We need an unpowered load-carrying leg exoskeleton for survey crews, hut suppliers and rescue teams, people who walk in with heavy kit and have no way to charge anything. It's worn like a rucksack and leads the pack's weight past the back and knees into the ground. Rated load is 35 kg, and it must survive 110 kg while the wearer stands still on both legs. The frame itself may weigh 6 kg. With the knee bent 20° in walking, one leg should still pass at least 40% of the rated load to the ground, whoever wears it. Loads are packs, cases and cans up to 240 mm wide, lashed on. Whatever holds them has to get out of the way when there's nothing to carry.

We sell through specialist dealers who won't stock sizes, so one version has to fit everybody: hip to knee 380 to 450 mm, knee to ankle 390 to 450 mm, and at least 30 mm of adjustment in hip width. The wearer changes all of that with gloves on and no tools. The legs should also come off without tools for transport. Hips and knees have to bend 100° for steps and kneeling. It goes on over the wearer's own boots, with heels up to 80 mm wide, and the foot part should be able to stay on the boot. Expect rain, mud and grit.

Figure on 300 a year. It's a premium product: weight and trust matter more than the last bit of cost, but I don't want tooling that 300 sets can't pay for. Dealers do the repairs, so wear parts must come out with ordinary hand tools. How you make it and who supplies what is up to you.

The designer's answer:

**What the load does to the frame**

The rated load is 343 N. In walking, one leg carries it alone. At rest, 110 kg is 1,080 N, or 540 N a leg. I take the load's centre 110 mm behind the tray's hinge, about 270 mm behind the hip axes, so it tips rearward with 343 × 0.27 = 93 N·m. The shoulder straps act about 0.51 m above the hips and hold that with some 92 N each.

**A back that bends but does not fold**

Taken as a flat sheet, a 2 mm nylon skin 162 mm wide at the waist, 260 mm below the straps' pull, would see 184 × 260 / 108 = 443 MPa. So the tipping moment goes through two milled 7075 stays, from the waist block to a 3 mm shoulder bar. The moulded, glass-filled nylon plate carries the lashings and the handle. A carbon laminate would be lighter, but it needs pressing tools and hand work. The nylon plate's ribs and bosses come out of one mould.

The stays are bonded with elastic glue, because nylon and aluminium move differently with heat and damp. The shoulder webbing loops round the metal bar, so the foam yoke only pads.

The tray hinges on an 8 mm shoulder screw and folds through 85°. Open, its heel rests on the block. Folded, disc springs hold it by friction. A fixed shelf would stand out 215 mm behind its hinge with nothing on it.

**Hips that swing where the wearer's do**

A sideways pivot in the strut itself would be simplest. It would lie 130 mm outside the axis I want, and at 20° of swing the strut would slip 130 × sin 20° = 44 mm along the leg. So the pivot sits behind the pelvis, 77 mm from the middle, and a curved arm reaches round to the strut.

The strut's flexion axis lies 145 mm ahead of the arm's root, which puts 343 × 0.145 = 50 N·m into the 20 mm journal, about 70 MPa. Each journal stands on a carriage in a T-slot. A hand knob clamps it anywhere in 20 mm a side. Turned right off, the knob frees the leg.

The price is sideways bending. The line from the pivot to the foot passes 119 mm inside the hip, so the thigh rod sees up to 343 × 0.119 = 41 N·m, and 64 N·m at 110 kg. At its holes the 9 × 16 mm rod has a modulus of about 122 mm³, which makes about 335 and 525 MPa. That is too much for 7075, so this rod is wear steel that yields at 1,200 MPa. The shank's rod has about a quarter of the bending and stays aluminium.

**Lengths set with gloves**

A friction clamp would have to hold 540 N on a muddy rod. I use a hardened 6 mm pin in holes 19 mm apart, lifted by a wide rocker. The thigh sets from 354 to 468 mm and the shank from 383 to 459 mm. A cross pin keeps each rod from leaving its housing.

**A knee that holds while bent**

The pivot lies 13 mm behind the hip–ankle line, so a straight leg is pressed onto its stop and needs no spring. At 20° that help is gone. With both limbs at their longest, the load's lever is 67.5 mm. Forty percent of the pack plus about 37 N of frame is 174 N, which asks for 11.7 N·m.

A die spring in the thigh pulls a doubled 2 mm aramid cord on a crank at the front of the knee. Its preload is (152 − 134) × 28.2 = 508 N. At 20° the cord has about 728 N on a lever of 20.35 mm: 14.8 N·m. That holds 219 N, of which 182 N is pack, or 53%.

Holding the whole pack there would take 380 × 0.0675 = 25.7 N·m. At that cord force its lever would have to be 35 mm, and the knee head ends 34 mm ahead of the axis. A clutch could hold more and free the swinging leg, but it adds weight and a mechanism that must engage reliably in grit. I leave it out.

Past about 58° the cord lies down on a track of 19 mm radius close round the hub. Without it the cord's pull would pass the knee's axis near 90° and hold the leg bent. A capstan screw sets the preload for lighter packs. The knee turns on a 12 mm hardened stainless shaft in two lined bushes that span 18.6 mm, since it also takes the sideways moment.

**Ankles and boots**

The ankle flexes 25° up and 40° down and rolls 15° each way. A sprung button joins it to the shank's rod, so the stirrup can stay on the boot. The stirrup is TPU moulded over an aluminium core, whose foot runs under the heel and stops the post from toppling. It is 94 mm wide inside at its floor.

**Making 300 sets**

Joints, housings and stays are milled from 7075: the loads are high and 300 or 600 of a kind don't pay for forging dies. The rods' guides are hard anodised. Milling asks for cutter radii in the pockets. Plate, tray, thigh covers, brackets, trim, caps and stirrups are injection moulded, with draft on the deep walls. Shells, stiffeners, pads and cloth are cut flat, which needs little tooling.

Knee springs, bushes, dowels, screws, ceramic eyelets and buckles are bought. There are no wires or hoses. The two knee cords are the only cables, and each runs through a bell-mouthed eyelet so that it meets no edge.

**Assembly and repair**

Bushes and the knee shafts go in first. Cord, adjuster, spring and slider are made up on the bench as one pack, laid into the thigh from its inner side and closed with two covers. Shaft seat and dowel holes are held within 0.02 mm of position, because the knee cover goes onto all three at once. Then come the shank, latches, rods and cuffs. The harness is sewn on the bench and screwed to the back, and the legs go on last.

A worn cord is changed with its pack. Hip and ankle pins are threaded for pulling, and the roll pin is driven out from the front.

**Check against the brief**

- 35 kg rated, 110 kg at rest: the thigh rod has margin (525 of 1,200 MPa); the whole frame is to be proof-loaded. Fatigue isn't shown: each step puts 335 MPa on the rod's holes, before their notch effect, and up to 180 MPa on the corners of the 7075 hip socket. Both must be worked out for a service life of steps, and thickened if they fall short.
- 6 kg: missed. The estimate is 6.88 kg, 15% over, mostly from metal struts and a back without carbon. The back plate must become carbon and the struts lighter; a weight budget has to show where all 0.88 kg comes out, plus what damper and lugs add, and the laminate's tools add cost.
- 40% at 20° of bend: met by calculation, 53% for the longest legs; to be tested on people.
- Leg lengths: met, 354–468 and 383–459 mm, in 19 mm steps.
- Hip width: met, 40 mm overall.
- Bending 100°: met, hip 115°, knee 122°. But a full fold presses the knee spring 18 + 28.8 = 46.8 mm, and heavy-load die springs are allowed 30% of their length, here 45.6 mm. The knee's stop must come a little sooner, or the spring be longer.
- Loads 240 mm wide, lashed on: width met, the tray is 266 mm wide under the load's centre, though narrower near its hinge. It folds away. Lashing missed: a hand's pull can tear a slot in the nylon plate and drop the load.
- Boot heels of 80 mm: met, 94 mm. The stirrup can stay on the boot.
- Adjustment and leg removal without tools: met by design; gloves to be tried.
- Rain, mud and grit: to be tested.
- Repair with hand tools: to be tried with a dealer.
- Cost and tooling: not costed; quotes for moulds and milling must be set against 300 sets before release.

Some weak spots remain, and all of them are still open. With no clutch, the swinging leg works against 10 to 15 N·m and gets it back as it straightens. A fully folded leg stores about 26 J without a damper, so it must not be let fly off the body. The slider needs a damper that brakes the knee's straightening, worked out so that a loose leg opens no faster than a walking one and a loaded one still passes its 40% as it straightens from 20°. The thigh housing must grow to hold it, and the swing then gets little back, so trials on people must show that the clutch can still be left out. The nylon plate limits each lashing to about 100 N, an estimate still to be tested. A hand can pull harder, and a torn slot drops the load, so the cargo tabs must hang on metal lugs, joined in pairs across both stays so as not to twist them, and sized for a stumble with 35 kg.

The model below has none of these changes yet. I release it for wear only with damper and lugs, with the knee spring kept within its limit, and after the fatigue sums and the proof load, and for sale only at 6 kg and with the other open tests passed.

design.py (build123d, millimetres) builds the pieces and their assembly, and ends with product, the parts list, where each made piece names the folder of its shop programs. Its other words: bodies: what moves as one, the first standing still; joins: how the copies of a body hold; joints: a tree, each at 0 in the pose drawn; stops: copies that meet at the end of a range; loops: pins that close a linkage; couples: gears, screws, belts and cables; springs: their two ends; cables: drawn only; order: each copy with the way it comes from, and how far; show: about six seconds of the product at work; stands: false if it is held, hung or bolted down; mounted: what a wall, door or bench holds; along: threaded on before the wire is fixed; in_place: wound, tied or threaded where it sits; carries: the load of its use; yearly: how many are made in a year; spec: the ratings, loads, sizes and flows of such a product; tools: tool points with their payload; tolerances: datums, sizes and fits that matter, by piece. Part 1 of 4:

FILE: design.py
"""Passive load-carrying leg exoskeleton: a back frame with a folding tray on two telescopic, spring-assisted legs.
The wearer looks along +y. Pieces are drawn for the right side (+x); the left side is its mirror image."""

from functools import cache
from math import acos, atan2, copysign, cos, degrees, dist, hypot, radians, sin, sqrt, tan

from build123d import *


# ---------------------------------------------------------------- axes
PLATE_FOOT = (0, -126, 938.5)  # origin of the torso's sizes: the middle of the back plate's lower edge
ROOT = (77, -15, 36)  # abduction axis, at the front of the arm's hub
HIP = (130, 141, -69.5)  # top of the strut line, from the root
HIP_AHEAD, YAW_BEHIND = 4.5, 42  # flexion and rotation axes, from the strut line
THIGH, SHANK, KNEE_BEHIND = 430, 383, 13
SHANK_OUT, SHANK_BEHIND = 10, 4  # the shank's rod, from the strut line
ROLL_BELOW = 17.5
SPREAD, SWING, TRAY_RISE = 2, 1, 6
ABDUCTION, ROTATION, FLEXION, KNEE_BEND, ANKLE_BEND, ROLL, TRAY_FOLD = (-15, 22), (-5, 30), (-25, 115), (0, 122), (-40, 25), 15, 85

# ---------------------------------------------------------------- back frame
PLATE_T, PLATE_DISH, PLATE_S, PLATE_STRAIGHT, PLATE_SWAY, PLATE_H = 2, 800, 940, 120, 130, 541
PLATE_EDGE = [(0, 0), (124, 0, 20), (153, 24, 20), (153, 150, 10), (81, 218, 30), (81, 303, 30), (143, 366, 15), (128, 518, 12), (75, PLATE_H, 7), (52, 526, 16), (0, 526)]
PLATE_WINDOWS = [
    [(67, 518, 3), (100, 507, 2), (67, 470, 2)],
    [(114, 508, 3), (75, 459, 5), (113, 404, 3), (123, 416, 3)],
    [(68, 446, 2), (113, 379, 5), (111, 366, 5), (67, 319, 2)],
    [(65, 204, 2), (110, 157, 3), (62, 132, 3)],
    [(68, 120, 3), (104, 136, 3), (127, 119, 3), (127, 65, 2)],
]
VENT_X, VENT_Z, VENT_PITCH, VENT_SIZE = (27, 43), 366, 44, (4.5, 25)
TAB_SLOT, HANDLE_SLOT = (4.5, 27), (5.5, 21)
CARGO = {"top": (95, 519, 72, 42), "side": (124, 387, 0, 14), "low": (123, 139, 46, 0)}  # slot's x and z, way of the tab, its kink rearward
HANDLE_AT, HANDLE_LEAN, HANDLE_W, HANDLE_T, HANDLE_LEG, HANDLE_HOOK = (61, 521), 33, 18, 2, 40, 2.3
TRIM_EDGE = [(0, 145), (13, 145), (33.5, 131, 1), (40, 131, 0.7), (6, 159, 20), (6, 484, 20), (37, 512, 1), (34, 516, 1), (13, 497), (0, 497)]
TRIM_T, SPINE_H, SPINE_RIM = 2.3, 2.5, 3.5
SPINE_HOLLOW, SPINE_HOLLOW_DEPTH = [(-5, 160, 4), (5, 160, 4), (5, 484, 4), (-5, 484, 4)], 1.8
RIB_T, RIB_H, RIB_DRAFT = 1.8, 10, 0.6  # on the wearer's side of the lattice
PLATE_RIBS = [  # from the middle outward: a ladder across the back, the lattice's diagonals, and the rims of its windows and slots
    [(0, 476), (58.5, 476), (117.5, 390.5)], [(0, 470), (55.5, 470), (117.5, 380)],
    [(0, 436), (49.5, 436), (49.5, 476)], [(49.5, 443), (104, 508)], [(0, 430), (46.5, 430), (110, 509)],
    [(117.5, 406), (117.5, 368)], [(64.5, 467.5), (64.5, 515), (69, 519.5), (104, 508), (110, 509), (120, 512), (130, 406), (117.5, 406)],
]
LOW_RIBS = [[(110, 143), (131, 122.5), (131, 12), (64.5, 64)], [(131, 122.5), (139, 66), (64.5, 8)], [(139, 66), (131, 12)]]  # down from the lowest slot, and crossed over the waist block
STAY_X, STAY_W, STAY_LAND, STAY_WEB, STAY_BOSS, STAY_Z, STAY_FLANGES = 54, 16, 5, 1.2, 5, (3, 180, 292, 452, 503), (2, 2, 2, 1.5, 1.2)
STAY_ARCH = (425, 481, 1.5, 5.7)  # where the stay bridges the ribs: from, to, y of the roof, radius
BLOCK_SCREWS, BELT_SCREWS, YOKE_SCREWS, BAR_SCREWS, PLATE_SCREWS = ([(STAY_X, z) for z in row] for row in ((9.5, 65), (36, 115), (311, 418), (486,), (497,)))
PLATE_BOSS = dict(d=8, hole=9.2, gap=0.3, pilot=(3.4, 10))  # its hole in the stay, its gap under the shoulder bar, and the screw's pilot
GLUE_BED = (14, 0.5, 80, 423)  # in the land under each stay: width, depth, from, to
BLOCK_THREAD = (9, 10.5)

# ---------------------------------------------------------------- waist block, tray, hip arms
BLOCK_EDGE = [(0, 3), (122, 3, 3), (122, 50, 5), (100, 72, 5), (0, 72)]
TRACK_Y, BLOCK_FACE_Y, BLOCK_HOOD_Y, BLOCK_NOSE_Y, BLOCK_SHELF_Y = -6, -13.4, -22, -28, -34
BLOCK_BOX_X, SHELF_X, HOOD_X, HOOD_Z, SHELF_Z, NOSE_Z, LEDGE = 30.7, 84, 84, 59, 6, (20, 56), 8
BLOCK_POCKET, BLOCK_POCKET_Y, BLOCK_RECESS = (27.5, 6, 69), -19.5, 4
WING_POCKET, WING_POCKET_Y = [(31, 19, 6), (63, 19), (63, 5, 6), (119.5, 5, 6), (119.5, 49, 6), (98.5, 70, 6), (63, 70, 6), (63, 56), (31, 56, 6)], -3
RAIL_POCKETS, RAIL_POCKET_Y = [(66.5, 116.5, 5, 12), (66.5, 96, 60.6, 70)], -11.2
FOOT_POCKET, HOOD_POCKET = (30.5, 48.5, 5.5, 16.5), (66.5, 81.5, 60.6, 70)
TRACK_H, RAIL_END, WIDEN, TICK_PITCH, TICK, INDEX = 38, 113, 20, 5, (0.4, 5), 13  # the track is open at its outer end
CARRIAGE_X, CARRIAGE_TONGUE, TRACK_PLAY, T_SLOT = (-15, 31), (3.5, 4), 0.1, (52, 20)  # the T-slot's inner end and its cutter
JOURNAL_D, JOURNAL_ROOT, JOURNAL_BORE, NECK_ROOM, ROOT_BUSH = 20, 0.76, (12, 25), (9, 2), (11.5, 30, 1.5)
CLAMP_BOLT, KNOB_WASHER = dict(d=6, length=55, head=(16.5, 3.9), neck=(6.4, 4.6), thread=18), (6.4, 30, 1.5)  # DIN 603
HINGE, LUG_R, LUG_T, HINGE_D = (-32, 82), 10, 11, 8
HINGE_SCREW, HINGE_SLEEVE, HINGE_WASHER = dict(length=90, head=(13, 5.5), thread=(6, 11)), (8.1, 12, 16), (6.4, 18, 1.6)  # ISO 7379
DISC_SPRING, DISCS = (8.2, 16, 0.6), 3  # DIN 2093 B16, 1.05 high when free: bore, outside, thickness
TRAY_EDGE = [(0, 9), (30, 9), (30, -13), (72, -13, 8), (133, -85, 20), (133, -215, 12), (0, -215)]
TRAY_TOP, TRAY_T, TRAY_LIP, KEEL, KEEL_X, KEEL_BACK, KEEL_WAIST = 9, 2.5, 3.5, 31, 30, -22, (-12, 0.43)
KEEL_RIBS, KEEL_T, TRAY_RIBS, TRAY_RIB_T, TRAY_CROSS = (9.5, 27.9), 4.2, (62, 96), 2.2, (-45, -79, -113, -147, -181)
KNOB_H, KNOB_LOBE, KNOB_VALLEY, KNOB_FACE, KNOB_THREAD = 25, 23, 16, 12, 16
HUB_D, HUB_W, ARM_FALL, ARM_EDGE, ARM_STRAIGHT = 34, 26, 25, 2.5, 31
ARM_BOW, ARM_PULL = (95, 23), (52, 26)  # the bow's middle pole, and how far it runs on from each end
ARM_WAIST, TONGUE, TONGUE_Z, TONGUE_AHEAD = (13, 22), (22, 21.8), 17, 10
ARM_STOP, ARM_STOP_SEAT, YAW_STOP, YAW_STOP_SEAT = (25, 6), 12.5, (14, 4), 17.5  # radius and size of each stop pin, and the depth of its seat
ARM_STOP_WAY, PUNCH_D = -16, 3  # where the arm's stop pin stands round the journal; holes behind pins, to drive them out

# ---------------------------------------------------------------- hip fork, rods, latches
FORK_W, FORK_GAP, FORK_R, FORK_TOP, FORK_WEB, FORK_LUG = 32, 20.2, 16.5, 38, (-13, -10), (-4, 5, 29)
FORK_SIDES, FORK_TAIL = (28, -52, -132), (22, -55, -18)  # the lugs: width and place of their ends, and where they start to narrow
FORK_POCKET = (11, -24, -16, 2)  # under the lower lug: half width, from y, to y, roof
HIP_D, YAW_D, HIP_STOP, HIP_EYE, HIP_SOCKET = 12, 8, (20, 96, 4), 12, (18, 24)
HIP_FLOOR, HIP_HOLLOW, GRUB, DIMPLE = 1, (8, 20), (3, 2.5, 10), (3.2, 1)  # the hip pin's bore; its set screw, tapping size and length, and the dimple for it
SOCKET, SOCKET_DEPTH, SOCKET_PINS, SOCKET_R, HIP_SOCKET_Z = (15, 22), {"thigh": 22, "shank": 17}, (4, 8), 2.45, -33
ROD, ROD_EDGE, ROD_BREAK, ROD_OUT, ROD_HOLE, ROD_FIRST, ROD_PITCH = (9, 16), 2.2, 0.5, 85, (6.4, 6.2), 20, 19
LONGER, OVERLAP, OVERTRAVEL = {"thigh": 2 * ROD_PITCH, "shank": 4 * ROD_PITCH}, 67, 1  # how much each limb can still grow, and what then stays in its housing
ROD_FLUTE, FLUTE_CUTTER = (4, 3, 2), 20  # along each edge: width, depth, and how far from the socket it starts
ROD_WINDOW = (8, 11, 5)  # lightens the tail: width, and distance from the last hole and from the stop pin
PLAY, BUSH_PLAY, PIN_PRESS, LEAD = 0.1, 0.06, 0.03, 0.5  # seats of pins are under size by PIN_PRESS
RIM, MOUTH_W, MOUTH_L, HOUSING_W, WALL, CORNER, DRAFT = -ROD[0] / 2 - PLAY, 22, 60, 20.9, 1.5, 3.3, 0.7
CROWN, MOUTH_END, SCOOP = {"thigh": 32, "shank": 20}, {"thigh": (-74, -88), "shank": (-66, -78)}, (27, 4)
TERRACES = {"thigh": [(-19.4, 19.4, 20.5), (-14.5, 19.4, 24.6), (-8.8, 17.5, 29.2)], "shank": [(-19.4, 19.4, 12.3), (-19.4, 13.5, 15.7), (-13, 8, 18.3)]}  # the rooms' steps: from y, to y, floor
LEVER_W, LEVER_NOSE, LEVER_TAIL, LEVER_UNDER, LEVER_OVER, LEVER_SINK, LEVER_LIFT, LEVER_PIVOT_D = 29, 37, 13, 3, 6.5, 9, 12, 4
LATCH_Z, LATCH_D, LATCH_HEAD, LATCH_IN, LATCH_CROSS, LATCH_CROSS_DEPTH, LATCH_EYE = -11, 6, (8, 7), 4.4, (26.4, 0.8), 22.5, 3.8
LATCH_SPRING, LATCH_SPRING_AT, LATCH_CUP, LEVER_POCKET = dict(wire=0.7, outer=6, active_coils=5, free_length=16, fitted_length=12), 9, 4, (11, 5)
LEVER_HOLLOW = (12.7, 4, 20)
KEEPER_T, KEEPER_SCREWS, KEEPER_WINDOWS, KEEPER_POCKETS = 4, [(14, -5), (14, -55)], [(-20, -9), (-37, -23), (-53, -40)], [(-29, -14), (-47, -32)]
SCREW_D, TAP_DRILL, TAPPED, CLEAR, BOSS_D, HEAD_SEAT, HEAD_D, SCREW_Y, PIN_DRAFT = 4, 3.3, (9.6, 10.8), 4.5, 8, 2.2, 8, 15.5, 0.6

# ---------------------------------------------------------------- knee
THIGH_RIM, COVER_T, SLOPE_END, COVER_TOP, COVER_SEAM = 8.5, 3.8, -94, -64, -252
COVER_SCREW_Z, KNEE_SCREW_Z, KNEE_COVER_T = -243, -260, 6
KNEE_DOWEL_Z, KNEE_DOWEL, DOWEL_BLIND = (-278, -269.5), (5, 12, 8.5), 4.5  # front and rear; size, length and seat; the rear one ends blind in the cover
KNEE_DOWEL_ZONE = 0.02  # the position of their holes and the shaft's seat to each other
HEAD_R, HEAD_FLARE, CHEEK, DOME, RING, CAP_CROWN, CAP_WALL = 28, (7.5, 45), (20.5, 21.9), 29.5, (46, 41.5, 4, 1.2), 36.5, 1.5
CAM_X, LOBE_R, LOBE_OFF = (9, 20), 20.5, (6, 170)  # the lobe fills the head: its radius, and how far and which way it lies off the axis
CAM_R, CAM_OFF, GROOVE_X, GROOVE_END = 19, (10, 260), 13, 125  # the cord's track round the hub, likewise; its flank, and where it runs out
ANCHOR, ANCHOR_RIM, EYE_SLOT, EYE_WAY = (26, -12), 6, (13, 4.8), 120  # the crank: its radius and way, the metal round its pin's axis, and the slot for the cord's eye
CORD_D, CORD_PIN, BARREL, CORD_STOP, CORD_CONE = 2, (6, 10), (8, 4), (10, 10), 8
EAR_Y, EAR_Z, PAD_T, LEDGE_Z = 26.5, 4, 1.5, (9, 20)  # the stop: its inner edge, the cam's face, the pad, and the gusset over the housing's ledge
STOP_WAY, STOP_SPAN, STOP_R, STOP_TOP, STOP_RIB_R, STOP_GAP = 120, 30, 22, 27, 13.2, 0.3  # the two lugs that end the bend
NECK, PADDLE, TANG_END, TANG_HOLES, TANG_SEAT, TANG_THREAD = (-5, 13), (23, -47, -54), -86, ((1, -61), (17, -61)), 1, (7.1, 8.2)
TANG_WINDOW = (9, -75, 18)
CAM_POCKET, CAM_FLOOR = (17, 200, 220, 9.8), 18.5  # in the lobe: radius, from and to what angle, width
HUB_OUTSIDE, KNEE_BUSH, DOME_BOSS = 23, (12, 9, 20), (30, 33)  # flanged bushes ISO 3547, 12 x 14 x 9; the boss under the cap
SHAFT_SEAT, SHAFT_HEAD, SHAFT_ROOT, SHAFT_SPIGOT, SHAFT_HOLLOW, SHAFT_THREAD, PIN_THREAD = 12.5, (16, 1.2), 0.3, 4.2, (8, 16), (11.5, 14), (7, 11)
COVER_POCKET, COVER_RING = (4, 22.5, 14, 57, 4), (19.8, 10.5, 75, 335)
KNEE_SPRING = dict(bore=11, outer=19.5, free_length=152, fitted_length=134)  # die spring ISO 10243, heavy load, for a hole of 20 and a rod of 10
SPRING_X, CORD_X, SEAT_Z, SEAT_T, CORD_BORE, SLIDER_D, SLIDER_H, SPIGOT = 18.8, 15.6, -246, 3, 4.5, 19.6, 6, (10.6, 4)
EYELET = dict(outside=7, length=8, flange=(9, 1.2), throat=20, clear=5.5)  # the throat's radius, and the adjuster's bore above it
ADJUSTER, ADJUSTER_NUT, CAPSTAN = dict(thread=10, length=29, relief=2.3, head=(18, 6), lift=20.5), (17, 5), (8, 2.5, 3.5)  # nut DIN 562; the capstan's holes: number, size, depth
PILOT_D, PILOT_PLAY, CAPSTAN_EDGE = 11, 0.2, 0.8  # under the adjuster's head; the chamfer clears the seat's round corners
SPRING_GUIDE = (10, 11.3, -238, -75)
GUIDE_GUSSET, GUIDE_GUSSET_Z = (16.5, 10.5, 1.5), (-180, -166, -152, -138, -110, -96, -82)  # its toe, height and thickness
NUT_STOP = (4, 6.5, 3)  # likewise

# ---------------------------------------------------------------- ankle and stirrup
ANKLE_D, ROLL_D, ANKLE_BLOCK, ANKLE_GAP, ANKLE_FOOT, ANKLE_EYE, ANKLE_NECK, ANKLE_SPIGOT = 8, 6, (23, 32), 11.2, 8, 8, 21, 20
ANKLE_SOCKET_L, ANKLE_FLOOR, ANKLE_POCKET, ROLL_PIN = 41, 1, 13, (24, 3)
ANKLE_RECESS = (1.5, 13, -24, -18.5, 1)  # two in the block's inner face: from y, to y, from z, to z, depth
BUTTON_Z, BUTTON_D, THUMB, SOCKET_RAMP, DRAIN = 13.5, 8, (16, 5.5, 21.5, 1.5), 1.3, (3, 18)
BUTTON_OUT, BUTTON_NOSE, BUTTON_SKIRT, BUTTON_LIP, BUTTON_CUP, BUTTON_PLUG = 2.6, 1.2, 10, 0.9, 5.5, (11, 1)
BUTTON_SPRING = dict(wire=0.5, outer=5, active_coils=4, free_length=10, fitted_length=7.5)
ROLL_POCKET = [(0, 7.2), (4.2, 7.2), (4.2, 10, 2.5), (9.4, 10, 2.5), (9.4, -10, 2.5), (4.2, -10, 2.5), (4.2, -7.2), (0, -7.2)]
CORE_LUG, CORE_FLANGE, CORE_POST, CORE_KEYS = (5, 7), (11.5, 15, -15.5), (-11, 0, 9, -73), (11, -26, -41, -56)  # post and keying holes
CORE_FOOT, CORE_FLARE = (-82, 4.5, 6), (-18, 23.5, 10)  # its toe, thickness and root; where it starts to widen, half its width under the heel and at the toe
HEEL_X, HEEL_W, HEEL_WALL, SOLE, HEEL_CORNER, HEEL_R, TREAD = -63.5, 49.5, 2.5, (-75.5, -67.5), -38, 60, (6, 1.5, 14)
HEEL_UNDER = [(-90, -35), (-35, -35, 14), (-33, SOLE[0]), (34, SOLE[0]), (39, -46, 40), (78, -6)]
HEEL_OVER, LACE_HOLE = [(57, 15), (27, -12, 25), (-15, -12, 60), (-45, -8, 60), (-90, -8)], (24, -37, 3)
POST, PLINTH = [(-15, 19), (-12, 11.8), (3, 11.5, 2), (3, -11.5, 2), (-15, -11.9)], [(-15, -10), (1, -10), (-3, -30, 3), (-15, -32)]
GUSSET, GUSSET_X = [(-30, -69), (-25, -69), (-10, -26), (-10, -17), (-13, -17)], -8
INSTEP_WAIST = (27, 16)  # length and width
INSTEP_AT, INSTEP_RISE, INSTEP_W, INSTEP_T, INSTEP_R, INSTEP_LEG, INSTEP_TAIL = (55, -8), 45, 24, 2, 38, 16, (30, 22)  # the tail to pull on: length and angle

# ---------------------------------------------------------------- cuffs and harness
CUFF_T, CUFF_CLOTH, CUFF_HEM, SHELL_T, CUFF_TAPER, CUFF_FLAT = 4, 0.5, 3, 1.5, 3, 44
CUFFS = {  # place of the band's outer face and of the middle; flats, bends and radii from the buckle round to the free end; half heights
    "thigh": dict(x=-13.5, z=-159, foot=THIGH_RIM - COVER_T, screws=37.5, screw=30, way=[(70, 66, 42), (CUFF_FLAT, 90, 74), (14, 90, 73), (48, 66, 62), (24,)], ear=76, high=64, low=50, wing=20),
    "shank": dict(x=-18, z=-111, foot=RIM - KEEPER_T, screws=30, screw=20, way=[(50, 66, 30), (CUFF_FLAT, 90, 56), (12, 90, 52), (44, 66, 46), (17,)], ear=71, high=60, low=48, wing=14),
}
CUFF_RISE, CUFF_SLOTS, BUCKLE_IN, BUCKLE_SEAT, BUCKLE_BASE, BUCKLE_RIVET = 5, (8, -5, -16, -29), 12, 3.3, 2.3, (22, 15)
BRACKET_T, BRACKET_TIP = 2.2, 7
WEB_T, WEB_W, WIDE_W, EYE_R, BAR_D = 1.5, 25, 38, 1.8, 3.6
TAB_L, TAB_RETURN, SLOT_IN = 50, 22, 14
YOKE_Y, YOKE_T, PAD_H, FACING, PAD_WASHER = 9, 5, 6, 0.5, (4.3, 12, 1.6)
YOKE_STIFFENER, YOKE_WINDOW = [(0, 299), (66, 299, 12), (66, 450, 12), (0, 450)], (44, 318, 432)
BAR_T, BAR_SLOT, BAR_SLOT_AT, BAR_RIM, WEB_LAP = 3.04, (5.5, 27), 20, (9, 6, 5), (18, 60)  # the slot's upper edge along the strap; metal above, below and beside it; the sewn lap and its slope
BAR_UNDER, BAR_OVER = [(0, 462), (26, 462, 30), (52, 478, 12)], [(61, 503, 5), (46, 503, 5), (22, 479, 20), (0, 479)]
YOKE_EDGE = [(0, 292), (62, 292, 20), (108, 348, 20), (110, 445, 15), (104, 460, 10), (114, 492, 4), (58, 517, 6), (24, 481, 15), (0, 481)]
SIDE_PAD = [(5, 34, 4), (5, 128, 4), (38, 128, 10), (72, 92, 12), (72, 30, 12), (52, 6, 6), (34, 6, 4)]
CENTRE_PAD = [(0, -16), (38, -16, 4), (38, -6, 3), (12, 18, 6), (0, 18)]
BACK_PAD_Z, LUMBAR_PAD_Z = 318, 160
STRAP_AT, STRAP_LEAN, STRAP_T, STRAP_W = (72, 460), 25, 10, (52, 46)
STRAP_WAY = [(56, -43, 20, -37), (49, -90, 40, 35), (31, -60, 51, -7), (95, 10, 178, 31), (126,)]
LOWER_WAY, TAIL_L, LOCK_PITCH, CHEST_DOWN = [(16, -38, 40, -12), (28, -47, 80, 54), (63, -24, 60, 50), (20, 66, 20, -15), (28,)], 192, 16, -62
BELT_Y, BELT_T, BELT_R, BELT_BACK, BELT_WING, BELT_TURN, BELT_H, STIFFENER = 24, 10, 107, 160, 75, 94, 110, (1.5, 38, 24)
STIFFENER_WINDOW = (42, 16, 116, 15)  # half width, foot, top, radius
BELT_FOOT, BELT_WEB_Z, BELT_TAB_Z, BELT_WEB_RUN, BELT_FRONT_R, BUCKLE_BAR = -4, 48, 58, 56, 46, 30

# ---------------------------------------------------------------- features
TOP, SIDE, REAR = Plane.XY, Plane.YZ, Plane.XZ  # outlines in (x, y), (y, z) and (x, z); they grow along +z, +x and -y
CUT, KEEP = Mode.SUBTRACT, Mode.INTERSECT
POINT = 1 / tan(radians(118 / 2))  # a twist drill's point, for each mm of its radius


def polar(r, angle, centre=(0, 0)):
    return centre[0] + r * cos(radians(angle)), centre[1] + r * sin(radians(angle))


def outline(corners, inset=0.0):
    """A face through corners (u, v) or (u, v, radius), moved in by inset."""
    points = [Vector(*c[:2]) for c in corners]
    if sum(a.cross(b).Z for a, b in zip(points, points[1:] + points[:1])) < 0:
        return outline(corners[::-1], inset)
    marks = []
    for k, (p, corner) in enumerate(zip(points, corners)):
        a, b = (p - points[k - 1]).normalized(), (points[(k + 1) % len(points)] - p).normalized()
        turn = atan2(a.cross(b).Z, a.dot(b))
        inward = Vector(-a.Y - b.Y, a.X + b.X).normalized()
        p = p + inward * (inset / cos(turn / 2))
        r = corner[2] - copysign(1, turn) * inset if len(corner) > 2 and corner[2] and abs(turn) > 1e-6 else 0
        back = r * tan(abs(turn) / 2)
        marks.append((p - a * back, p + inward * copysign(r / cos(turn / 2) - r, turn), p + b * back))
    edges = []
    for (start, middle, end), following in zip(marks, marks[1:] + marks[:1]):
        if (end - start).length > 1e-6:
            edges.append(Edge.make_three_point_arc(start, middle, end))
        if (following[0] - end).length > 1e-6:
            edges.append(Edge.make_line(end, following[0]))
    return Face(Wire(edges))


def box(u0, u1, v0, v1, r=0):
    return [(u0, v0, r), (u1, v0, r), (u1, v1, r), (u0, v1, r)]


def both(half):
    """A half outline and its mirror image across u = 0."""
    return [*half, *[(-c[0], *c[1:]) for c in half[::-1] if c[0]]]


def flipped(corners, sign=-1):
    return [(sign * c[0], *c[1:]) for c in corners]


def turned(corners, angle, centre=(0, 0)):
    c, s = cos(radians(angle)), sin(radians(angle))
    return [(centre[0] + p[0] * c - p[1] * s, centre[1] + p[0] * s + p[1] * c, *p[2:]) for p in corners]


def around(r, normals, centre=(0, 0)):
    """Corners that round an outline to a circle, between sides that face the given ways."""
    return [(*polar(r / cos(radians((a - b) / 2)), (a + b) / 2, centre), r) for a, b in zip(normals, normals[1:])]


def tangent(r, normal, v, centre=(0, 0)):
    """Where the circle's tangent that faces that way reaches the height v."""
    return centre[0] + (r - (v - centre[1]) * sin(radians(normal))) / cos(radians(normal)), v


def pierced(corners, windows):
    return Face(outline(corners).outer_wire(), [outline(w).outer_wire() for w in windows])


def tapering(corners, plane, start, end, draft):
    return Solid.make_loft([plane.offset(at) * outline(corners, abs(at - start) * tan(radians(draft))).outer_wire() for at in (start, end)], ruled=True)


def pad(corners, plane, start, end, draft=0.0, mode=Mode.ADD):
    """Extrudes an outline from start to end along the plane's normal; with draft it narrows on the way."""
    if draft:
        add(tapering(corners, plane, start, end, draft), mode=mode)
    else:
        extrude(plane.offset(start) * outline(corners), abs(end - start), dir=plane.z_dir * copysign(1, end - start), mode=mode)


def pads(outlines, plane, start, end, draft=0.0, mode=Mode.ADD):
    """A pattern of pads."""
    add([tapering(corners, plane, start, end, draft) for corners in outlines], mode=mode)


def spin(profile, plane=TOP, at=(0, 0), mode=Mode.ADD):
    """Revolves a profile of (radius, height) about the plane's normal through at, which may be a list of places."""
    solid = Solid.revolve(REAR * outline(profile), 360, Axis.Z)
    add([plane * Pos(place) * solid for place in (at if isinstance(at, list) else [at])], mode=mode)


def boss(plane, at, d, start, end, draft=0.0, mode=Mode.ADD):
    spin([(0, start), (d / 2, start), (d / 2 - abs(end - start) * tan(radians(draft)), end), (0, end)], plane, at, mode)


def hole(plane, at, d, start, end, lead=0.0, draft=0.0, point=False):
    """A hole with a lead-in chamfer at start; a blind drilled one ends in the drill's point."""
    way, r = copysign(1, end - start), d / 2
    mouth = [(r + lead, start), (r, start + way * lead)] if lead else [(r, start)]
    spin([(0, start), *mouth, (r - abs(end - start) * tan(radians(draft)), end), (0, end + way * r * tan(radians(20)) * point)], plane, at, CUT)


def tapped(plane, at, start, way, depths=TAPPED, d=SCREW_D, drill=TAP_DRILL, point=True):
    """A blind thread, and the drilled hole under it."""
    hole(plane, at, d, start, start + way * depths[0], 0.3)
    hole(plane, at, drill, start + way * depths[0], start + way * depths[1], point=point)


def lead_in(corners, plane, face, way, size=LEAD):
    """The chamfer round a pocket's mouth."""
    loft([plane.offset(face + way * k) * outline(corners, k - size) for k in (0, size)], ruled=True, mode=CUT)


def wedge(first, last, centre=(0, 0), reach=40):
    return outline([centre, polar(reach, first, centre), polar(reach, last, centre)])


def at_radius(sketch, r, centre=(0, 0)):
    return sketch.vertices().filter_by(lambda v: abs(hypot(v.X - centre[0], v.Y - centre[1]) - r) < 1e-4)


def arc_slot(centre, radius, first, last, width):
    """The face that a pin of that width sweeps about centre, from one angle to the other."""
    with BuildSketch() as sketch:
        SlotArc(Edge.make_three_point_arc(*(polar(radius, a, centre) for a in (first, (first + last) / 2, last))), width)
    return sketch.sketch


def other_hand(part):
    with BuildPart() as p:
        add(part)
        mirror(about=Plane.YZ, mode=Mode.REPLACE)
    return p.part


class Band:
    """Webbing, padding or sheet that runs along +y and is bent on its way.
    steps: (run, angle, radius, skew, veer): a flat of that length, in whose middle the band veers in its own plane, then a bend toward +z whose line
    is skewed. The band lies from lift to lift + thick over the face that the radii belong to. Flat number base stays on XY, its middle at the origin.
    Layers that lie on each other share one core: the height of the layer that runs straight through the skewed bends."""

    def __init__(self, thick, steps, lift=0.0, base=0, core=None):
        self.thick, self.lift, self.core, self.bends, self.legs, self.middles, self.folds = thick, lift, core, [], [], [], [Location()]
        pen, s = Location(), 0.0
        for run, angle, radius, skew, veer in [(*step, 0, 0, 0, 0)[:5] for step in steps]:
            self.legs.append((s, pen))
            pen, s = pen * Pos(0, run / 2) * Rot(0, 0, veer), s + run / 2
            self.legs.append((s, pen))
            self.middles.append((s, pen * Rot(0, 0, -veer / 2), veer, self.folds[-1]))
            pen, s = pen * Pos(0, run / 2), s + run / 2
            if angle:
                inner = radius - lift - thick if angle > 0 else radius + lift
                k = 0.38 if inner <= thick else 0.43 if inner <= 3 * thick else 0.5
                width, centre = radians(abs(angle)) * (inner + k * thick), thick + inner if angle > 0 else -inner
                line = pen * Rot(0, 0, skew)
                self.bends.append(dict(line=line, angle=angle, inner=inner, k=k, width=width, centre=centre))
                self.folds.append(self.folds[-1] * line * Pos(0, 0, centre) * Rot(angle, 0, 0) * Pos(0, -width, -centre) * line.inverse())
                drift = (width if core is None else radians(abs(angle)) * (radius - core * copysign(1, angle))) * tan(radians(skew))
                pen, s = line * Pos(drift, width) * Rot(0, 0, -skew), s + hypot(drift, width)
        self.length, self.origin = s, self.middles[base][1]
        self.home = Pos(0, 0, lift) * (self.middles[base][3] * self.origin).inverse()

    def middle(self, flat):
        return self.middles[flat][0]

    def on(self, flat, along=0.0, across=0.0):
        """The place on a flat, measured from its middle."""
        return self.home * self.middles[flat][3] * self.middles[flat][1] * Pos(across, along)

    def eye(self, bend):
        """The place of the bar that a bend wraps: x along it, y the way the band came."""
        return self.home * self.folds[bend] * self.bends[bend]["line"] * Pos(0, 0, self.bends[bend]["centre"])

    def spot(self, s, across, r=0):
        start, pen = max((leg for leg in self.legs if leg[0] <= max(s, 0) + 1e-6), key=lambda leg: leg[0])
        mitres = [middle * Pos(across / cos(radians(veer / 2)), 0) for at, middle, veer, _ in self.middles if abs(at - s) < 1e-6]
        p = (mitres[0] if mitres else pen * Pos(across, s - start)).position
        return p.X, p.Y, r

    def blank(self, corners, *windows, inset=0.0):
        """The flat blank; corners are (length along the band, distance across, radius)."""
        faces = [outline([self.spot(*c) for c in each], inset) for each in (corners, *windows)]
        return Face(faces[0].outer_wire(), [f.outer_wire() for f in faces[1:]])

    def strip(self, width, r=0):
        """A plain blank; where the band veers, it is cut to follow."""
        stops = [(0, 0), *((s, r) for s, _, veer, _ in self.middles if veer or self.core), (self.length, 0)]
        return self.blank([*((s, width / 2, q) for s, q in stops), *((s, -width / 2, q) for s, q in stops[::-1])])

    def wrapped(self, face, bend):
        """The part of the blank that lies in a bend, laid round it."""
        way, inner, size = copysign(1, bend["angle"]), bend["inner"], face.bounding_box()
        axis = Axis((0, 0, bend["centre"]), (way, 0, 0))
        if abs(face.area - size.size.X * bend["width"]) < 1e-4 * face.area:
            return Solid.revolve(REAR * outline(box(size.min.X, size.max.X, 0, self.thick)), abs(bend["angle"]), axis)
        sweep = radians(abs(bend["angle"]))

        def seen(wire, reach):
            spots = lambda e: [Vector(p.X, reach * tan((p.Y / bend["width"] - 0.5) * sweep), -way * reach) for p in (e @ (k / 12) for k in range(13))]
            return Wire([Edge.make_spline(spots(e), parameters=list(range(13))) for e in wire.edges()])

        prism = lambda wire, more: Solid.make_loft([seen(wire, inner * cos(sweep / 2) * 0.9 - more), seen(wire, inner + self.thick + 1 + more)], ruled=True)
        section = REAR * outline(box(size.min.X - 1, size.max.X + 1, -way * inner, -way * (inner + self.thick)))
        shell = Solid.revolve(Rot(-way * (abs(bend["angle"]) / 2 + 3), 0, 0) * section, abs(bend["angle"]) + 6, Axis((0, 0, 0), (way, 0, 0))) & prism(face.outer_wire(), 0)
        for window in face.inner_wires():
            shell -= prism(window, 0.5)
        return Pos(0, 0, bend["centre"]) * Rot(bend["angle"] / 2, 0, 0) * shell.solid()

    def folded(self, blank):
        parts, ahead = [], outline(box(-900, 900, 0, 1500))
        for fold, bend in zip(self.folds, self.bends):
            line, zone = bend["line"], outline(box(-900, 900, 0, bend["width"]))
            parts += [fold * Solid.extrude(f, (0, 0, self.thick)) for f in (blank - line * ahead).faces()]
            parts += [fold * line * self.wrapped(f, bend) for f in ((line.inverse() * blank) & zone).faces()]
            blank = blank & (line * Pos(0, bend["width"]) * ahead)
        parts += [self.folds[-1] * Solid.extrude(f, (0, 0, self.thick)) for f in blank.faces()]
        return self.home * (parts[0].fuse(*parts[1:], tol=1e-3) if self.bends else parts[0])


# ---------------------------------------------------------------- back frame
SWAY = PLATE_S - sqrt(PLATE_S**2 - PLATE_SWAY**2)


def spine_y(z):
    """The plate's rear face along its middle: straight behind the belt, then an S of two arcs."""
    if z <= PLATE_STRAIGHT + PLATE_SWAY:
        return sqrt(PLATE_S**2 - max(z - PLATE_STRAIGHT, 0) ** 2) - PLATE_S
    return PLATE_S - 2 * SWAY - sqrt(PLATE_S**2 - (z - PLATE_STRAIGHT - 2 * PLATE_SWAY) ** 2)


def plate_y(x, z):
    return PLATE_DISH - sqrt((PLATE_DISH - spine_y(z)) ** 2 - x * x)


def on_plate(x, z, way):
    """A place on the plate's rear face: z toward the wearer, y along way."""
    normal = Vector(plate_y(x - 0.5, z) - plate_y(x + 0.5, z), 1, plate_y(x, z - 0.5) - plate_y(x, z + 0.5))
    return Location(Plane((x, plate_y(x, z), z), Vector(cos(radians(way)), 0, sin(radians(way))).cross(normal), normal))


@cache
def plate_section(rear, front):
    """The band between two offsets of the plate's middle line, in (y, z)."""
    bend, apex = PLATE_STRAIGHT + PLATE_SWAY, PLATE_STRAIGHT + 2 * PLATE_SWAY
    with BuildSketch() as section:
        with BuildLine():
            for d in (rear, front):
                turn = (-SWAY + d * (1 - SWAY / PLATE_S), bend + d * PLATE_SWAY / PLATE_S)
                top = (PLATE_S - 2 * SWAY - sqrt((PLATE_S - d) ** 2 - 220**2), apex + 220)
                Line((d, -60), (d, PLATE_STRAIGHT))
                TangentArc((d, PLATE_STRAIGHT), turn, tangent=(0, 1))
                TangentArc(turn, top, tangent=(-PLATE_SWAY, PLATE_S - SWAY))
                if d == rear:
                    rear_top = top
            Line(rear_top, top)
            Line((rear, -60), (front, -60))
        make_face()
    return section.sketch


@cache
def plate_skin(rear, front):
    """The layer between two offsets of the plate's dished face."""
    with BuildPart() as p:
        revolve(SIDE * plate_section(rear, front), Axis((0, PLATE_DISH, 0), (0, 0, 1)), 32)
    return p.part.rotate(Axis((0, PLATE_DISH, 0), (0, 0, 1)), -16)


def pairs(places):
    return [(s * u, v) for u, v in places for s in (-1, 1)]


def slot(at, size, angle=0):
    return turned(box(-size[0] / 2, size[0] / 2, -size[1] / 2, size[1] / 2, size[0] / 2 - 0.25), angle, at)


def layer(face, rear, front):
    """What an outline, seen from behind, cuts from a layer of the plate."""
    return Solid.extrude(REAR.offset(-30) * face, (0, -60, 0)) & plate_skin(rear, front)


def plate_windows():
    slots = [slot((x, VENT_Z + k * VENT_PITCH), VENT_SIZE) for x in VENT_X for k in range(3)]
    slots += [slot((x, z), TAB_SLOT, way) for x, z, way, _ in CARGO.values()] + [slot(HANDLE_AT, HANDLE_SLOT, 90 + HANDLE_LEAN)]
    return [flipped(corners, s) for corners in PLATE_WINDOWS + slots for s in (-1, 1)]


BELT_CREST, YOKE_CREST, BAR_CREST = BELT_Y - STIFFENER[0], YOKE_Y - STIFFENER[0], YOKE_Y - BAR_T


def rib(a, b, top):
    """A drafted wall between two places."""
    length, way, r = hypot(b[0] - a[0], b[1] - a[1]), degrees(atan2(b[1] - a[1], b[0] - a[0])), RIB_T / 2
    return tapering(turned(box(-r, length + r, -r, r, r), way, a), REAR, -top, 20, -RIB_DRAFT)


@cache
def plate_ribs():
    """The shoulder webbing passes over the upper ones, the belt over the lower."""
    with BuildPart() as p:
        for halves, top in ((PLATE_RIBS, BAR_CREST - WEB_T - 0.3), (LOW_RIBS, BELT_CREST - 3)):
            paths = [path for half in halves for path in ([half, flipped(half)] if half[0][0] else [flipped(half[:0:-1]) + half[1:]])]
            add([rib(a, b, top) for path in paths for a, b in zip(path, path[1:])])
        add(plate_skin(0.1, PLATE_T + RIB_H), mode=KEEP)
    return p.part


@cache
def make_back_plate():
    """The upper ribs run on under the stays from wing to wing. A cargo strap's 100 N gives 50 MPa at the top slot, and 80 at the side and low ones.
    Two bosses pass through the stays' tops, with play, and are screwed to the shoulder bar, so that the straps can't peel the plate off."""
    bonded = [outline(box(-40, 40, *span)) for span in ((STAY_Z[0], STAY_ARCH[0] - 1), (STAY_ARCH[1] + 1, STAY_Z[-1]))]
    lands = [Solid.extrude(Pos(s * STAY_X - STAY_W / 2, 0) * (SIDE * (plate_section(STAY_LAND - 2, STAY_LAND) & span)).face(), (STAY_W, 0, 0)) for s in (-1, 1) for span in bonded]
    (wide, deep, *span), (pilot, grip), crest = GLUE_BED, PLATE_BOSS["pilot"], BAR_CREST - PLATE_BOSS["gap"]
    bed = (SIDE * (plate_section(STAY_LAND - deep, STAY_LAND + 1) & outline(box(-40, 40, *span)))).face()
    with BuildPart() as p:
        add(layer(pierced(both(PLATE_EDGE), plate_windows()), 0, PLATE_T))
        add([layer(outline(both(TRIM_EDGE), -SPINE_RIM), -SPINE_H, 1), *lands])
        add(layer(outline(SPINE_HOLLOW), PLATE_T - SPINE_HOLLOW_DEPTH, PLATE_T + 1), mode=CUT)
        add([Solid.extrude(Pos(s * STAY_X - wide / 2, 0) * bed, (wide, 0, 0)) for s in (-1, 1)], mode=CUT)
        add(plate_ribs())
        boss(REAR, pairs(PLATE_SCREWS), PLATE_BOSS["d"], -crest, -plate_y(*PLATE_SCREWS[0]) - PLATE_T, -RIB_DRAFT)
        hole(REAR, pairs(PLATE_SCREWS), pilot, -crest, grip - crest, LEAD, PIN_DRAFT)
        hole(REAR, pairs(BLOCK_SCREWS), 5.5, -20, 5)
    return p.part


@cache
def make_stay():
    """An I-beam that leads the pack's tipping moment from the waist block to the shoulder bar."""
    (foot, knee, yoke, shoulder, top), (first, last, roof, radius) = STAY_Z, STAY_ARCH
    crest = [(-30, foot), (BELT_CREST, foot), (BELT_CREST, knee, 60), (YOKE_CREST, yoke, 60), (YOKE_CREST, shoulder, 6), (BAR_CREST, shoulder + 8, 6), (BAR_CREST, top, 1), (-30, top)]
    side, screws = plate_section(STAY_LAND, 50) & outline(crest), sorted(z for _, z in BLOCK_SCREWS + BELT_SCREWS + YOKE_SCREWS)
    with BuildPart() as p:
        extrude(SIDE * side, STAY_W / 2, both=True)
        for low, high, flange in zip(screws, screws[1:], STAY_FLANGES):
            with BuildSketch(mode=Mode.PRIVATE) as bay:
                add(side)
                offset(amount=-flange)
                add(outline(box(-40, 40, low + STAY_BOSS, high - STAY_BOSS)), mode=KEEP)
                fillet(bay.vertices().filter_by(lambda v: abs(v.Y - (low + high) / 2) > (high - low) / 2 - STAY_BOSS - 1e-3), CORNER)
            for s in (-1, 1):
                extrude(SIDE.offset(s * STAY_WEB / 2) * bay.sketch, STAY_W, dir=(s, 0, 0), mode=CUT)
        pad(box(-40, roof, first, last, radius), SIDE, -STAY_W, STAY_W, mode=CUT)
        hole(REAR, [(0, z) for _, z in BLOCK_SCREWS], 5.5, -30, 30)
        hole(REAR, [(0, z) for _, z in BELT_SCREWS + YOKE_SCREWS + BAR_SCREWS], SCREW_D, -30, 30)
        hole(REAR, [(0, z) for _, z in PLATE_SCREWS], PLATE_BOSS["hole"], -30, 30)
    return p.part


@cache
def make_spine_trim():
    with BuildPart() as p:
        add(layer(outline(both(TRIM_EDGE)), -SPINE_H - TRIM_T, -SPINE_H))
    return p.part


# ---------------------------------------------------------------- waist block, carriages, tray
def ledge_y(z):
    """The tray's heel bears on a ledge that leans as the tray does."""
    return HINGE[0] + (TRAY_TOP - (HINGE[1] - z) * sin(radians(TRAY_RISE + DRAFT))) / cos(radians(TRAY_RISE + DRAFT))


ARM_STOP_AT, ARM_STOP_SWEEP = polar(ARM_STOP[0], ARM_STOP_WAY), [a + ARM_STOP_WAY for a in ABDUCTION]


TRACK_Z = (ROOT[2] - TRACK_H / 2, ROOT[2] + TRACK_H / 2)
T_SLOT_Z = (TRACK_Z[0] - CARRIAGE_TONGUE[0] - TRACK_PLAY, TRACK_Z[1] + CARRIAGE_TONGUE[0] + TRACK_PLAY)
T_SLOT_W = CARRIAGE_TONGUE[1] + TRACK_PLAY
TICKS = [ROOT[0] + INDEX + step for step in range(0, WIDEN + 1, TICK_PITCH)]
LUGS = [(-BLOCK_BOX_X - LUG_T, -KEEL_X), (BLOCK_BOX_X, BLOCK_BOX_X + LUG_T)]  # the tray is pressed against the left one
NECK_R = CLAMP_BOLT["neck"][0] / 2

def ticks(places, edge, way):
    """V-grooves in the track's face, which run in from an edge."""
    depth, length = TICK
    pads([[(x - depth, BLOCK_FACE_Y), (x + depth, BLOCK_FACE_Y), (x, BLOCK_FACE_Y + depth)] for x in places], TOP, edge, edge + way * length, mode=CUT)


@cache
def make_waist_block():
    """Each hip's carriage slides in a T-slot; the ends of its bolt's slot are the stops."""
    top, foot, (low, high) = BLOCK_EDGE[-1][1], BLOCK_EDGE[0][1], TRACK_Z
    rails = [*BLOCK_EDGE[:2], (BLOCK_EDGE[1][0], low), (BLOCK_BOX_X, low, 3.5), (BLOCK_BOX_X, high, 3.5), (RAIL_END, high), (RAIL_END, top + BLOCK_EDGE[3][0] - RAIL_END), *BLOCK_EDGE[3:]]
    bay = [(BLOCK_BOX_X + LUG_T, SHELF_Z, 3.5), (BLOCK_BOX_X + LUG_T, low, 3), (BLOCK_BOX_X, low, 3.5), (BLOCK_BOX_X, HOOD_Z, 3.5)]
    lug = [(BLOCK_HOOD_Y + 12, top - 1), (BLOCK_HOOD_Y, HOOD_Z + 1), (HINGE[0] - LUG_R, HINGE[1] - LUG_R / 2, LUG_R), (HINGE[0] - LUG_R, HINGE[1] + LUG_R, LUG_R), (HINGE[0] + 6, HINGE[1] + LUG_R, LUG_R)]
    mirrored = lambda *outlines: [flipped(corners, s) for corners in outlines for s in (-1, 1)]
    with BuildPart() as p:
        pad(both(BLOCK_EDGE), REAR, -12, -TRACK_Y)
        pad(both(rails), REAR, -TRACK_Y, -BLOCK_FACE_Y)
        pad(both([(0, foot), (SHELF_X, foot), (SHELF_X, SHELF_Z), *bay, (HOOD_X, HOOD_Z, 3), (HOOD_X, top), (0, top)]), REAR, -BLOCK_FACE_Y, -BLOCK_HOOD_Y)
        pad(box(-SHELF_X, SHELF_X, foot, SHELF_Z), REAR, -BLOCK_HOOD_Y, -BLOCK_SHELF_Y)
        pads(mirrored(box(T_SLOT[0], 150, *T_SLOT_Z, T_SLOT[1] / 2)), REAR, -TRACK_Y, T_SLOT_W - TRACK_Y, mode=CUT)
        pads(mirrored(box(ROOT[0] - NECK_R, ROOT[0] + WIDEN + NECK_R, ROOT[2] - NECK_R - 0.1, ROOT[2] + NECK_R + 0.1, 1.7)), REAR, -12, -TRACK_Y, mode=CUT)
        ticks([s * x for x in TICKS for s in (-1, 1)], high, 1)
        pad(box(-BLOCK_BOX_X + 6, BLOCK_BOX_X - 6, *NOSE_Z, 3), REAR, 0, -BLOCK_NOSE_Y)
        pad([(ledge_y(NOSE_Z[1] + 1), NOSE_Z[1] + 1), (ledge_y(NOSE_Z[1] - LEDGE), NOSE_Z[1] - LEDGE), (-40, NOSE_Z[1] - LEDGE), (-40, NOSE_Z[1] + 1)], SIDE, -30, 30, mode=CUT)
        pad(both([(0, NOSE_Z[0] + 3), (14, NOSE_Z[0] + 3, 3.5), (22, NOSE_Z[1] - LEDGE - 3, 3.5), (0, NOSE_Z[1] - LEDGE - 3)]), REAR, -BLOCK_NOSE_Y, -BLOCK_NOSE_Y - BLOCK_RECESS, mode=CUT)
        for faces in LUGS:
            pad(lug, SIDE, *faces)
        hole(SIDE, HINGE, HINGE_D + PIN_PRESS, *LUGS[0], LEAD)
        hole(SIDE, HINGE, HINGE_SLEEVE[1] + 0.1, *LUGS[1][::-1], LEAD)
        with Locations((0, PLATE_DISH, 0)):
            Cylinder(PLATE_DISH, 300, rotation=(0, 0, 90), mode=CUT)
        pad(box(-BLOCK_POCKET[0], BLOCK_POCKET[0], *BLOCK_POCKET[1:], 6), REAR, -12, -BLOCK_POCKET_Y, mode=CUT)
        pads(mirrored(WING_POCKET), REAR, -12, -WING_POCKET_Y, mode=CUT)
        pads(mirrored(*(box(*edges, CORNER) for edges in [*RAIL_POCKETS, FOOT_POCKET])), REAR, -12, -RAIL_POCKET_Y, mode=CUT)
        pads(mirrored(box(*HOOD_POCKET, CORNER)), REAR, -RAIL_POCKET_Y, -BLOCK_POCKET_Y, mode=CUT)
        hole(REAR, pairs(BLOCK_SCREWS), 5, -12, BLOCK_THREAD[0])
        hole(REAR, pairs(BLOCK_SCREWS), 4.2, *BLOCK_THREAD, point=True)
    return p.part


JOURNAL_END = BLOCK_FACE_Y - HUB_W - 2 * ROOT_BUSH[2] - 2 * PLAY


@cache
def make_right_carriage():
    """Sets the hip's width, and bears the arm: 50 N m at the journal's root with 35 kg on one leg.
    The knob clamps it to the track's floor, through the journal."""
    half, (reach, thick), r = TRACK_H / 2 - TRACK_PLAY, CARRIAGE_TONGUE, JOURNAL_D / 2
    with BuildPart() as p:
        pad(box(*CARRIAGE_X, -half - reach, half + reach, 1.5), REAR, -TRACK_Y, thick - TRACK_Y)
        pad(box(*CARRIAGE_X, -half, half), REAR, thick - TRACK_Y, -BLOCK_FACE_Y)
        spin([(0, -BLOCK_FACE_Y - 1), (r + 2, -BLOCK_FACE_Y - 1), (r + 2, -BLOCK_FACE_Y), (r, -BLOCK_FACE_Y, JOURNAL_ROOT), (r, -JOURNAL_END - LEAD), (r - LEAD, -JOURNAL_END), (0, -JOURNAL_END)], REAR)
        extrude(REAR * arc_slot((0, 0), ARM_STOP[0], *ARM_STOP_SWEEP, ARM_STOP[1] + 0.1), -BLOCK_FACE_Y, dir=(0, -1, 0), mode=CUT)
        hole(REAR, (0, 0), CLAMP_BOLT["d"] + 0.2, -TRACK_Y, -JOURNAL_END)
        hole(REAR, (0, 0), NECK_ROOM[0], -TRACK_Y, NECK_ROOM[1] - TRACK_Y)
        hole(REAR, (0, 0), JOURNAL_BORE[0], -JOURNAL_END, -JOURNAL_END - JOURNAL_BORE[1])
        ticks([INDEX], half, -1)
    return p.part


@cache
def make_left_carriage():
    return other_hand(make_right_carriage())


@cache
def tray_form():
    """The tray's deck and the wedge that its ribs fill."""
    under = TRAY_TOP - TRAY_T - TRAY_LIP
    keel = [(0, TRAY_TOP), (KEEL_X + 2, TRAY_TOP), (KEEL_X + 2.5, -8), (KEEL_X + 3, -13), (KEEL_X + 3, KEEL_BACK + 2), (KEEL_X + 1, KEEL_BACK), (0, KEEL_BACK)]
    rim = [(0, TRAY_TOP), (KEEL_X + 2, TRAY_TOP), (KEEL_X + 4, -8), *(c[:2] for c in TRAY_EDGE[3:])]
    with BuildPart() as p:
        waist = [[a + KEEL_WAIST[1] * (b - a) for a, b in zip(low, high)] for low, high in zip(keel, rim)]
        loft([TOP.offset(z) * outline(both(edge)) for z, edge in ((-KEEL, keel), (KEEL_WAIST[0], waist), (under + 0.5, rim))], ruled=True)
        pad(both(rim), TOP, under + 0.5, TRAY_TOP - 1)
    return p.part


@cache
def tray_moulding():
    deck = TRAY_TOP - TRAY_T
    with BuildPart() as p:
        with BuildPart():
            keel = [(-KEEL_T / 2, 20), (-KEEL_T / 2, -30), (-TRAY_RIB_T / 2 - 0.2, -110), (-TRAY_RIB_T / 2, -230)]
            ribs = [box(s * x - TRAY_RIB_T / 2, s * x + TRAY_RIB_T / 2, -230, 20) for x in TRAY_RIBS for s in (-1, 1)]
            ribs += [turned(both(keel), 0, (s * x, 0)) for x in KEEL_RIBS for s in (-1, 1)]
            ribs += [box(x - KEEL_T / 2, x + KEEL_T / 2, TRAY_CROSS[0], 20) for x in (-sum(KEEL_RIBS) / 2, 0, sum(KEEL_RIBS) / 2)]  # heel ribs
            ribs += [box(-140, 140, y - TRAY_RIB_T / 2, y + TRAY_RIB_T / 2) for y in TRAY_CROSS]
            pads([*ribs, box(-KEEL_RIBS[1], KEEL_RIBS[1], TRAY_TOP - KEEL_T, 20)], TOP, deck + 1, -KEEL - 1, DRAFT)
            add(tray_form(), mode=KEEP)
        with BuildPart():
            pad(both(TRAY_EDGE), TOP, TRAY_TOP, deck - TRAY_LIP)
            loft([TOP.offset(z) * outline(both(TRAY_EDGE), TRAY_RIB_T + more) for z, more in ((deck - TRAY_LIP, 0), (deck, 0.1))], ruled=True, mode=CUT)
        pad(both(TRAY_EDGE), TOP, TRAY_TOP, -KEEL - 1, DRAFT, KEEP)
        pad([(TRAY_TOP, TRAY_TOP - 3), (TRAY_TOP + 1, TRAY_TOP + 1), (TRAY_TOP - 3.5, TRAY_TOP + 1), (TRAY_TOP - 3.5, TRAY_TOP)], SIDE, -40, 40, mode=CUT)
    return p.part


@cache
def make_tray():
    with BuildPart() as p:
        add(tray_moulding())
        hole(SIDE, (0, 0), HINGE_D + 0.2, -40, 40)
    return p.part


# ---------------------------------------------------------------- hips
YAW_Y, ARM_Z = HIP[1] - YAW_BEHIND, HIP[2] + TONGUE_Z
YAW_PIN_AT = polar(YAW_STOP[0], 90 - sum(ROTATION) / 2, (HIP[0], YAW_Y))


def arm_section(at, way, width, height):
    across = Vector(0, 0, 1).cross(way)
    return Plane(at, across, way) * outline(box(-width / 2, width / 2, -height / 2, height / 2, ARM_EDGE))


@cache
def arm_form():
    fall, ahead = Vector(cos(radians(ARM_FALL)), 0, -sin(radians(ARM_FALL))), Vector(0, 1, 0)
    hub, neck = Vector(0, -HUB_W / 2, 0), Vector(HIP[0], YAW_Y - 12, ARM_Z)
    way = Edge.make_bezier(hub + fall * ARM_STRAIGHT, hub + fall * (ARM_STRAIGHT + ARM_PULL[0]), (*ARM_BOW, ARM_Z), neck - ahead * ARM_PULL[1], neck)
    ease = lambda t: min(max(t, 0), 1) ** 2 * (3 - 2 * min(max(t, 0), 1))
    shoulder = HUB_D - 7
    width = lambda t: ARM_WAIST[0] + (HUB_W - ARM_WAIST[0]) * ease(1 - t / 0.42) + (TONGUE[0] - ARM_WAIST[0]) * ease((t - 0.68) / 0.32)
    height = lambda t: TONGUE[1] + (shoulder - TONGUE[1]) * (1 - t) ** 5
    tip, (wide, high) = neck + ahead * (12 + TONGUE_AHEAD), TONGUE
    hub_half = Plane(hub, ahead, fall) * outline([(-HUB_W / 2, 0), (HUB_W / 2, 0), (HUB_W / 2, HUB_D / 2, ARM_EDGE), (-HUB_W / 2, HUB_D / 2, ARM_EDGE)])
    tip_half = Plane(tip, (1, 0, 0), -ahead) * outline([(0, -high / 2), (wide / 2, -high / 2, ARM_EDGE), (wide / 2, high / 2, ARM_EDGE), (0, high / 2)])
    upright = lambda at, slope, w, h: arm_section(at, Vector(slope.X, slope.Y), w, h / hypot(slope.X, slope.Y))
    sections = [upright(way @ 0, fall, HUB_W, shoulder), *(upright(way @ t, way % t, width(t), height(t)) for t in (*(k / 12 for k in range(1, 12)), 0.96, 0.985)), upright(neck, ahead, *TONGUE)]
    bow = Solid.make_loft([s.outer_wire() for s in sections])
    root = Solid.make_loft([s.outer_wire() for s in (arm_section(hub, fall, HUB_W, HUB_D), sections[0])], ruled=True)
    lengths = [Solid.revolve(hub_half, 180, Axis(hub, -ahead)), root, bow, Solid.extrude(sections[-1], tip - neck), Solid.revolve(tip_half, 180, Axis(tip, (0, 0, 1)))]
    seams = [Plane(at, z_dir=way) for at, way in ((hub, fall), (way @ 0, (1, 0, 0)), (neck, ahead), (tip, ahead))]
    inside = lambda face: any(all(abs(seam.to_local_coords(v.center()).Z) < 1e-4 for v in face.vertices()) and abs(seam.to_local_coords(face.center()).Z) < 1e-4 for seam in seams)
    return Solid(Shell([face for length in lengths for face in length.faces() if not inside(face)]))


@cache
def make_right_hip_arm():
    """Once pressed in, the two yaw bushes are burnished in line to 8.025, since their pin is an m6 dowel."""
    with BuildPart() as p:
        add(arm_form())
        hole(REAR, (0, 0), JOURNAL_D + 2 * ROOT_BUSH[2], 0, HUB_W, 0.4)
        hole(REAR, ARM_STOP_AT, ARM_STOP[1] - PIN_PRESS, 0, ARM_STOP_SEAT, 0.4, point=True)
        hole(TOP, (HIP[0], YAW_Y), YAW_D + 2, ARM_Z + TONGUE[1] / 2, ARM_Z - TONGUE[1] / 2, 0.4)
        hole(TOP, YAW_PIN_AT, YAW_STOP[1] - PIN_PRESS, ARM_Z - TONGUE[1] / 2, ARM_Z - TONGUE[1] / 2 + YAW_STOP_SEAT, 0.4, point=True)
        hole(TOP, YAW_PIN_AT, PUNCH_D, ARM_Z, ARM_Z + TONGUE[1])
    return p.part


@cache
def make_left_hip_arm():
    return other_hand(make_right_hip_arm())


HIP_AT = (HIP_AHEAD, 0)
HIP_STOP_AT = polar(HIP_STOP[0], HIP_STOP[1], HIP_AT)
HIP_PIN_L, HIP_STOP_SEAT, GRUB_X = FORK_W - HIP_FLOOR, FORK_W - 1.7, -(FORK_W + FORK_GAP) / 4


@cache
def make_right_hip_fork():
    """The hip pin's seats, 5.3 and 4 long, take the strut's 40 N m at 38 MPa; a set screw in the inner cheek keeps the pin from walking or turning.
    The yaw stop pin is driven out through the upper lug, with the leg turned to the middle of its range."""
    half, (under, lower, upper), (narrow, end, waist) = FORK_W / 2, FORK_LUG, FORK_TAIL
    tail = end - narrow
    cheek = [(*tangent(FORK_R, FORK_SIDES[0], FORK_TOP, HIP_AT), 6), *around(FORK_R, FORK_SIDES, HIP_AT), (*tangent(FORK_R, FORK_SIDES[-1], under, HIP_AT), 3.3)]
    side = [*cheek, (tail, under), (tail, lower), (FORK_WEB[0], lower, CORNER), (FORK_WEB[0], upper, CORNER), (tail, upper), (tail, FORK_TOP)]
    with BuildPart() as p:
        pad(side, SIDE, -half, half)
        pad(both([(0, end), (narrow / 2, end, narrow / 2 - 0.5), (half, waist, 20), (half, 40), (0, 40)]), TOP, -30, 50, mode=KEEP)
        pad(box(-FORK_GAP / 2, FORK_GAP / 2, FORK_WEB[1], 40), TOP, -30, 50, mode=CUT)
        pad(box(-FORK_GAP / 2, FORK_GAP / 2, -20, 40), TOP, -30, under, mode=CUT)
        hole(SIDE, HIP_AT, HIP_D - PIN_PRESS, -half, -half + HIP_PIN_L, 0.4)
        hole(SIDE, HIP_STOP_AT, HIP_STOP[2] - PIN_PRESS, -half, HIP_STOP_SEAT - half, 0.4, point=True)
        pad(box(-FORK_POCKET[0], FORK_POCKET[0], *FORK_POCKET[1:3], CORNER), TOP, under, FORK_POCKET[3], mode=CUT)
        hole(REAR, (GRUB_X, 0), GRUB[0], -HIP_AHEAD - FORK_R - 1, -HIP_AHEAD)
        hole(TOP, (0, -YAW_BEHIND), YAW_D - PIN_PRESS, under, FORK_TOP, 0.4)
        hole(TOP, (0, YAW_STOP[0] - YAW_BEHIND), PUNCH_D, FORK_TOP, upper)
        sweep = (ROTATION[1] - ROTATION[0]) / 2
        extrude(TOP.offset(under) * arc_slot((0, -YAW_BEHIND), YAW_STOP[0], 90 - sweep, 90 + sweep, YAW_STOP[1] + 0.1), lower - under, dir=(0, 0, 1), mode=CUT)
    return p.part


@cache
def make_left_hip_fork():
    return other_hand(make_right_hip_fork())


def rod_section(edge):
    x, y = ROD[0] / 2, ROD[1] / 2
    return [(x, edge - y), (x, y - edge), (x - edge, y), (edge - x, y), (-x, y - edge), (-x, edge - y), (edge - x, -y), (x - edge, -y)]


ROD_POCKET, TONGUE_POCKET = (box(-ROD[0] / 2 - play, ROD[0] / 2 + play, -ROD[1] / 2 - play, ROD[1] / 2 + play, SOCKET_R) for play in (PLAY / 2, PLAY))
ROD_TOP = HIP_SOCKET_Z + SOCKET_DEPTH["thigh"]
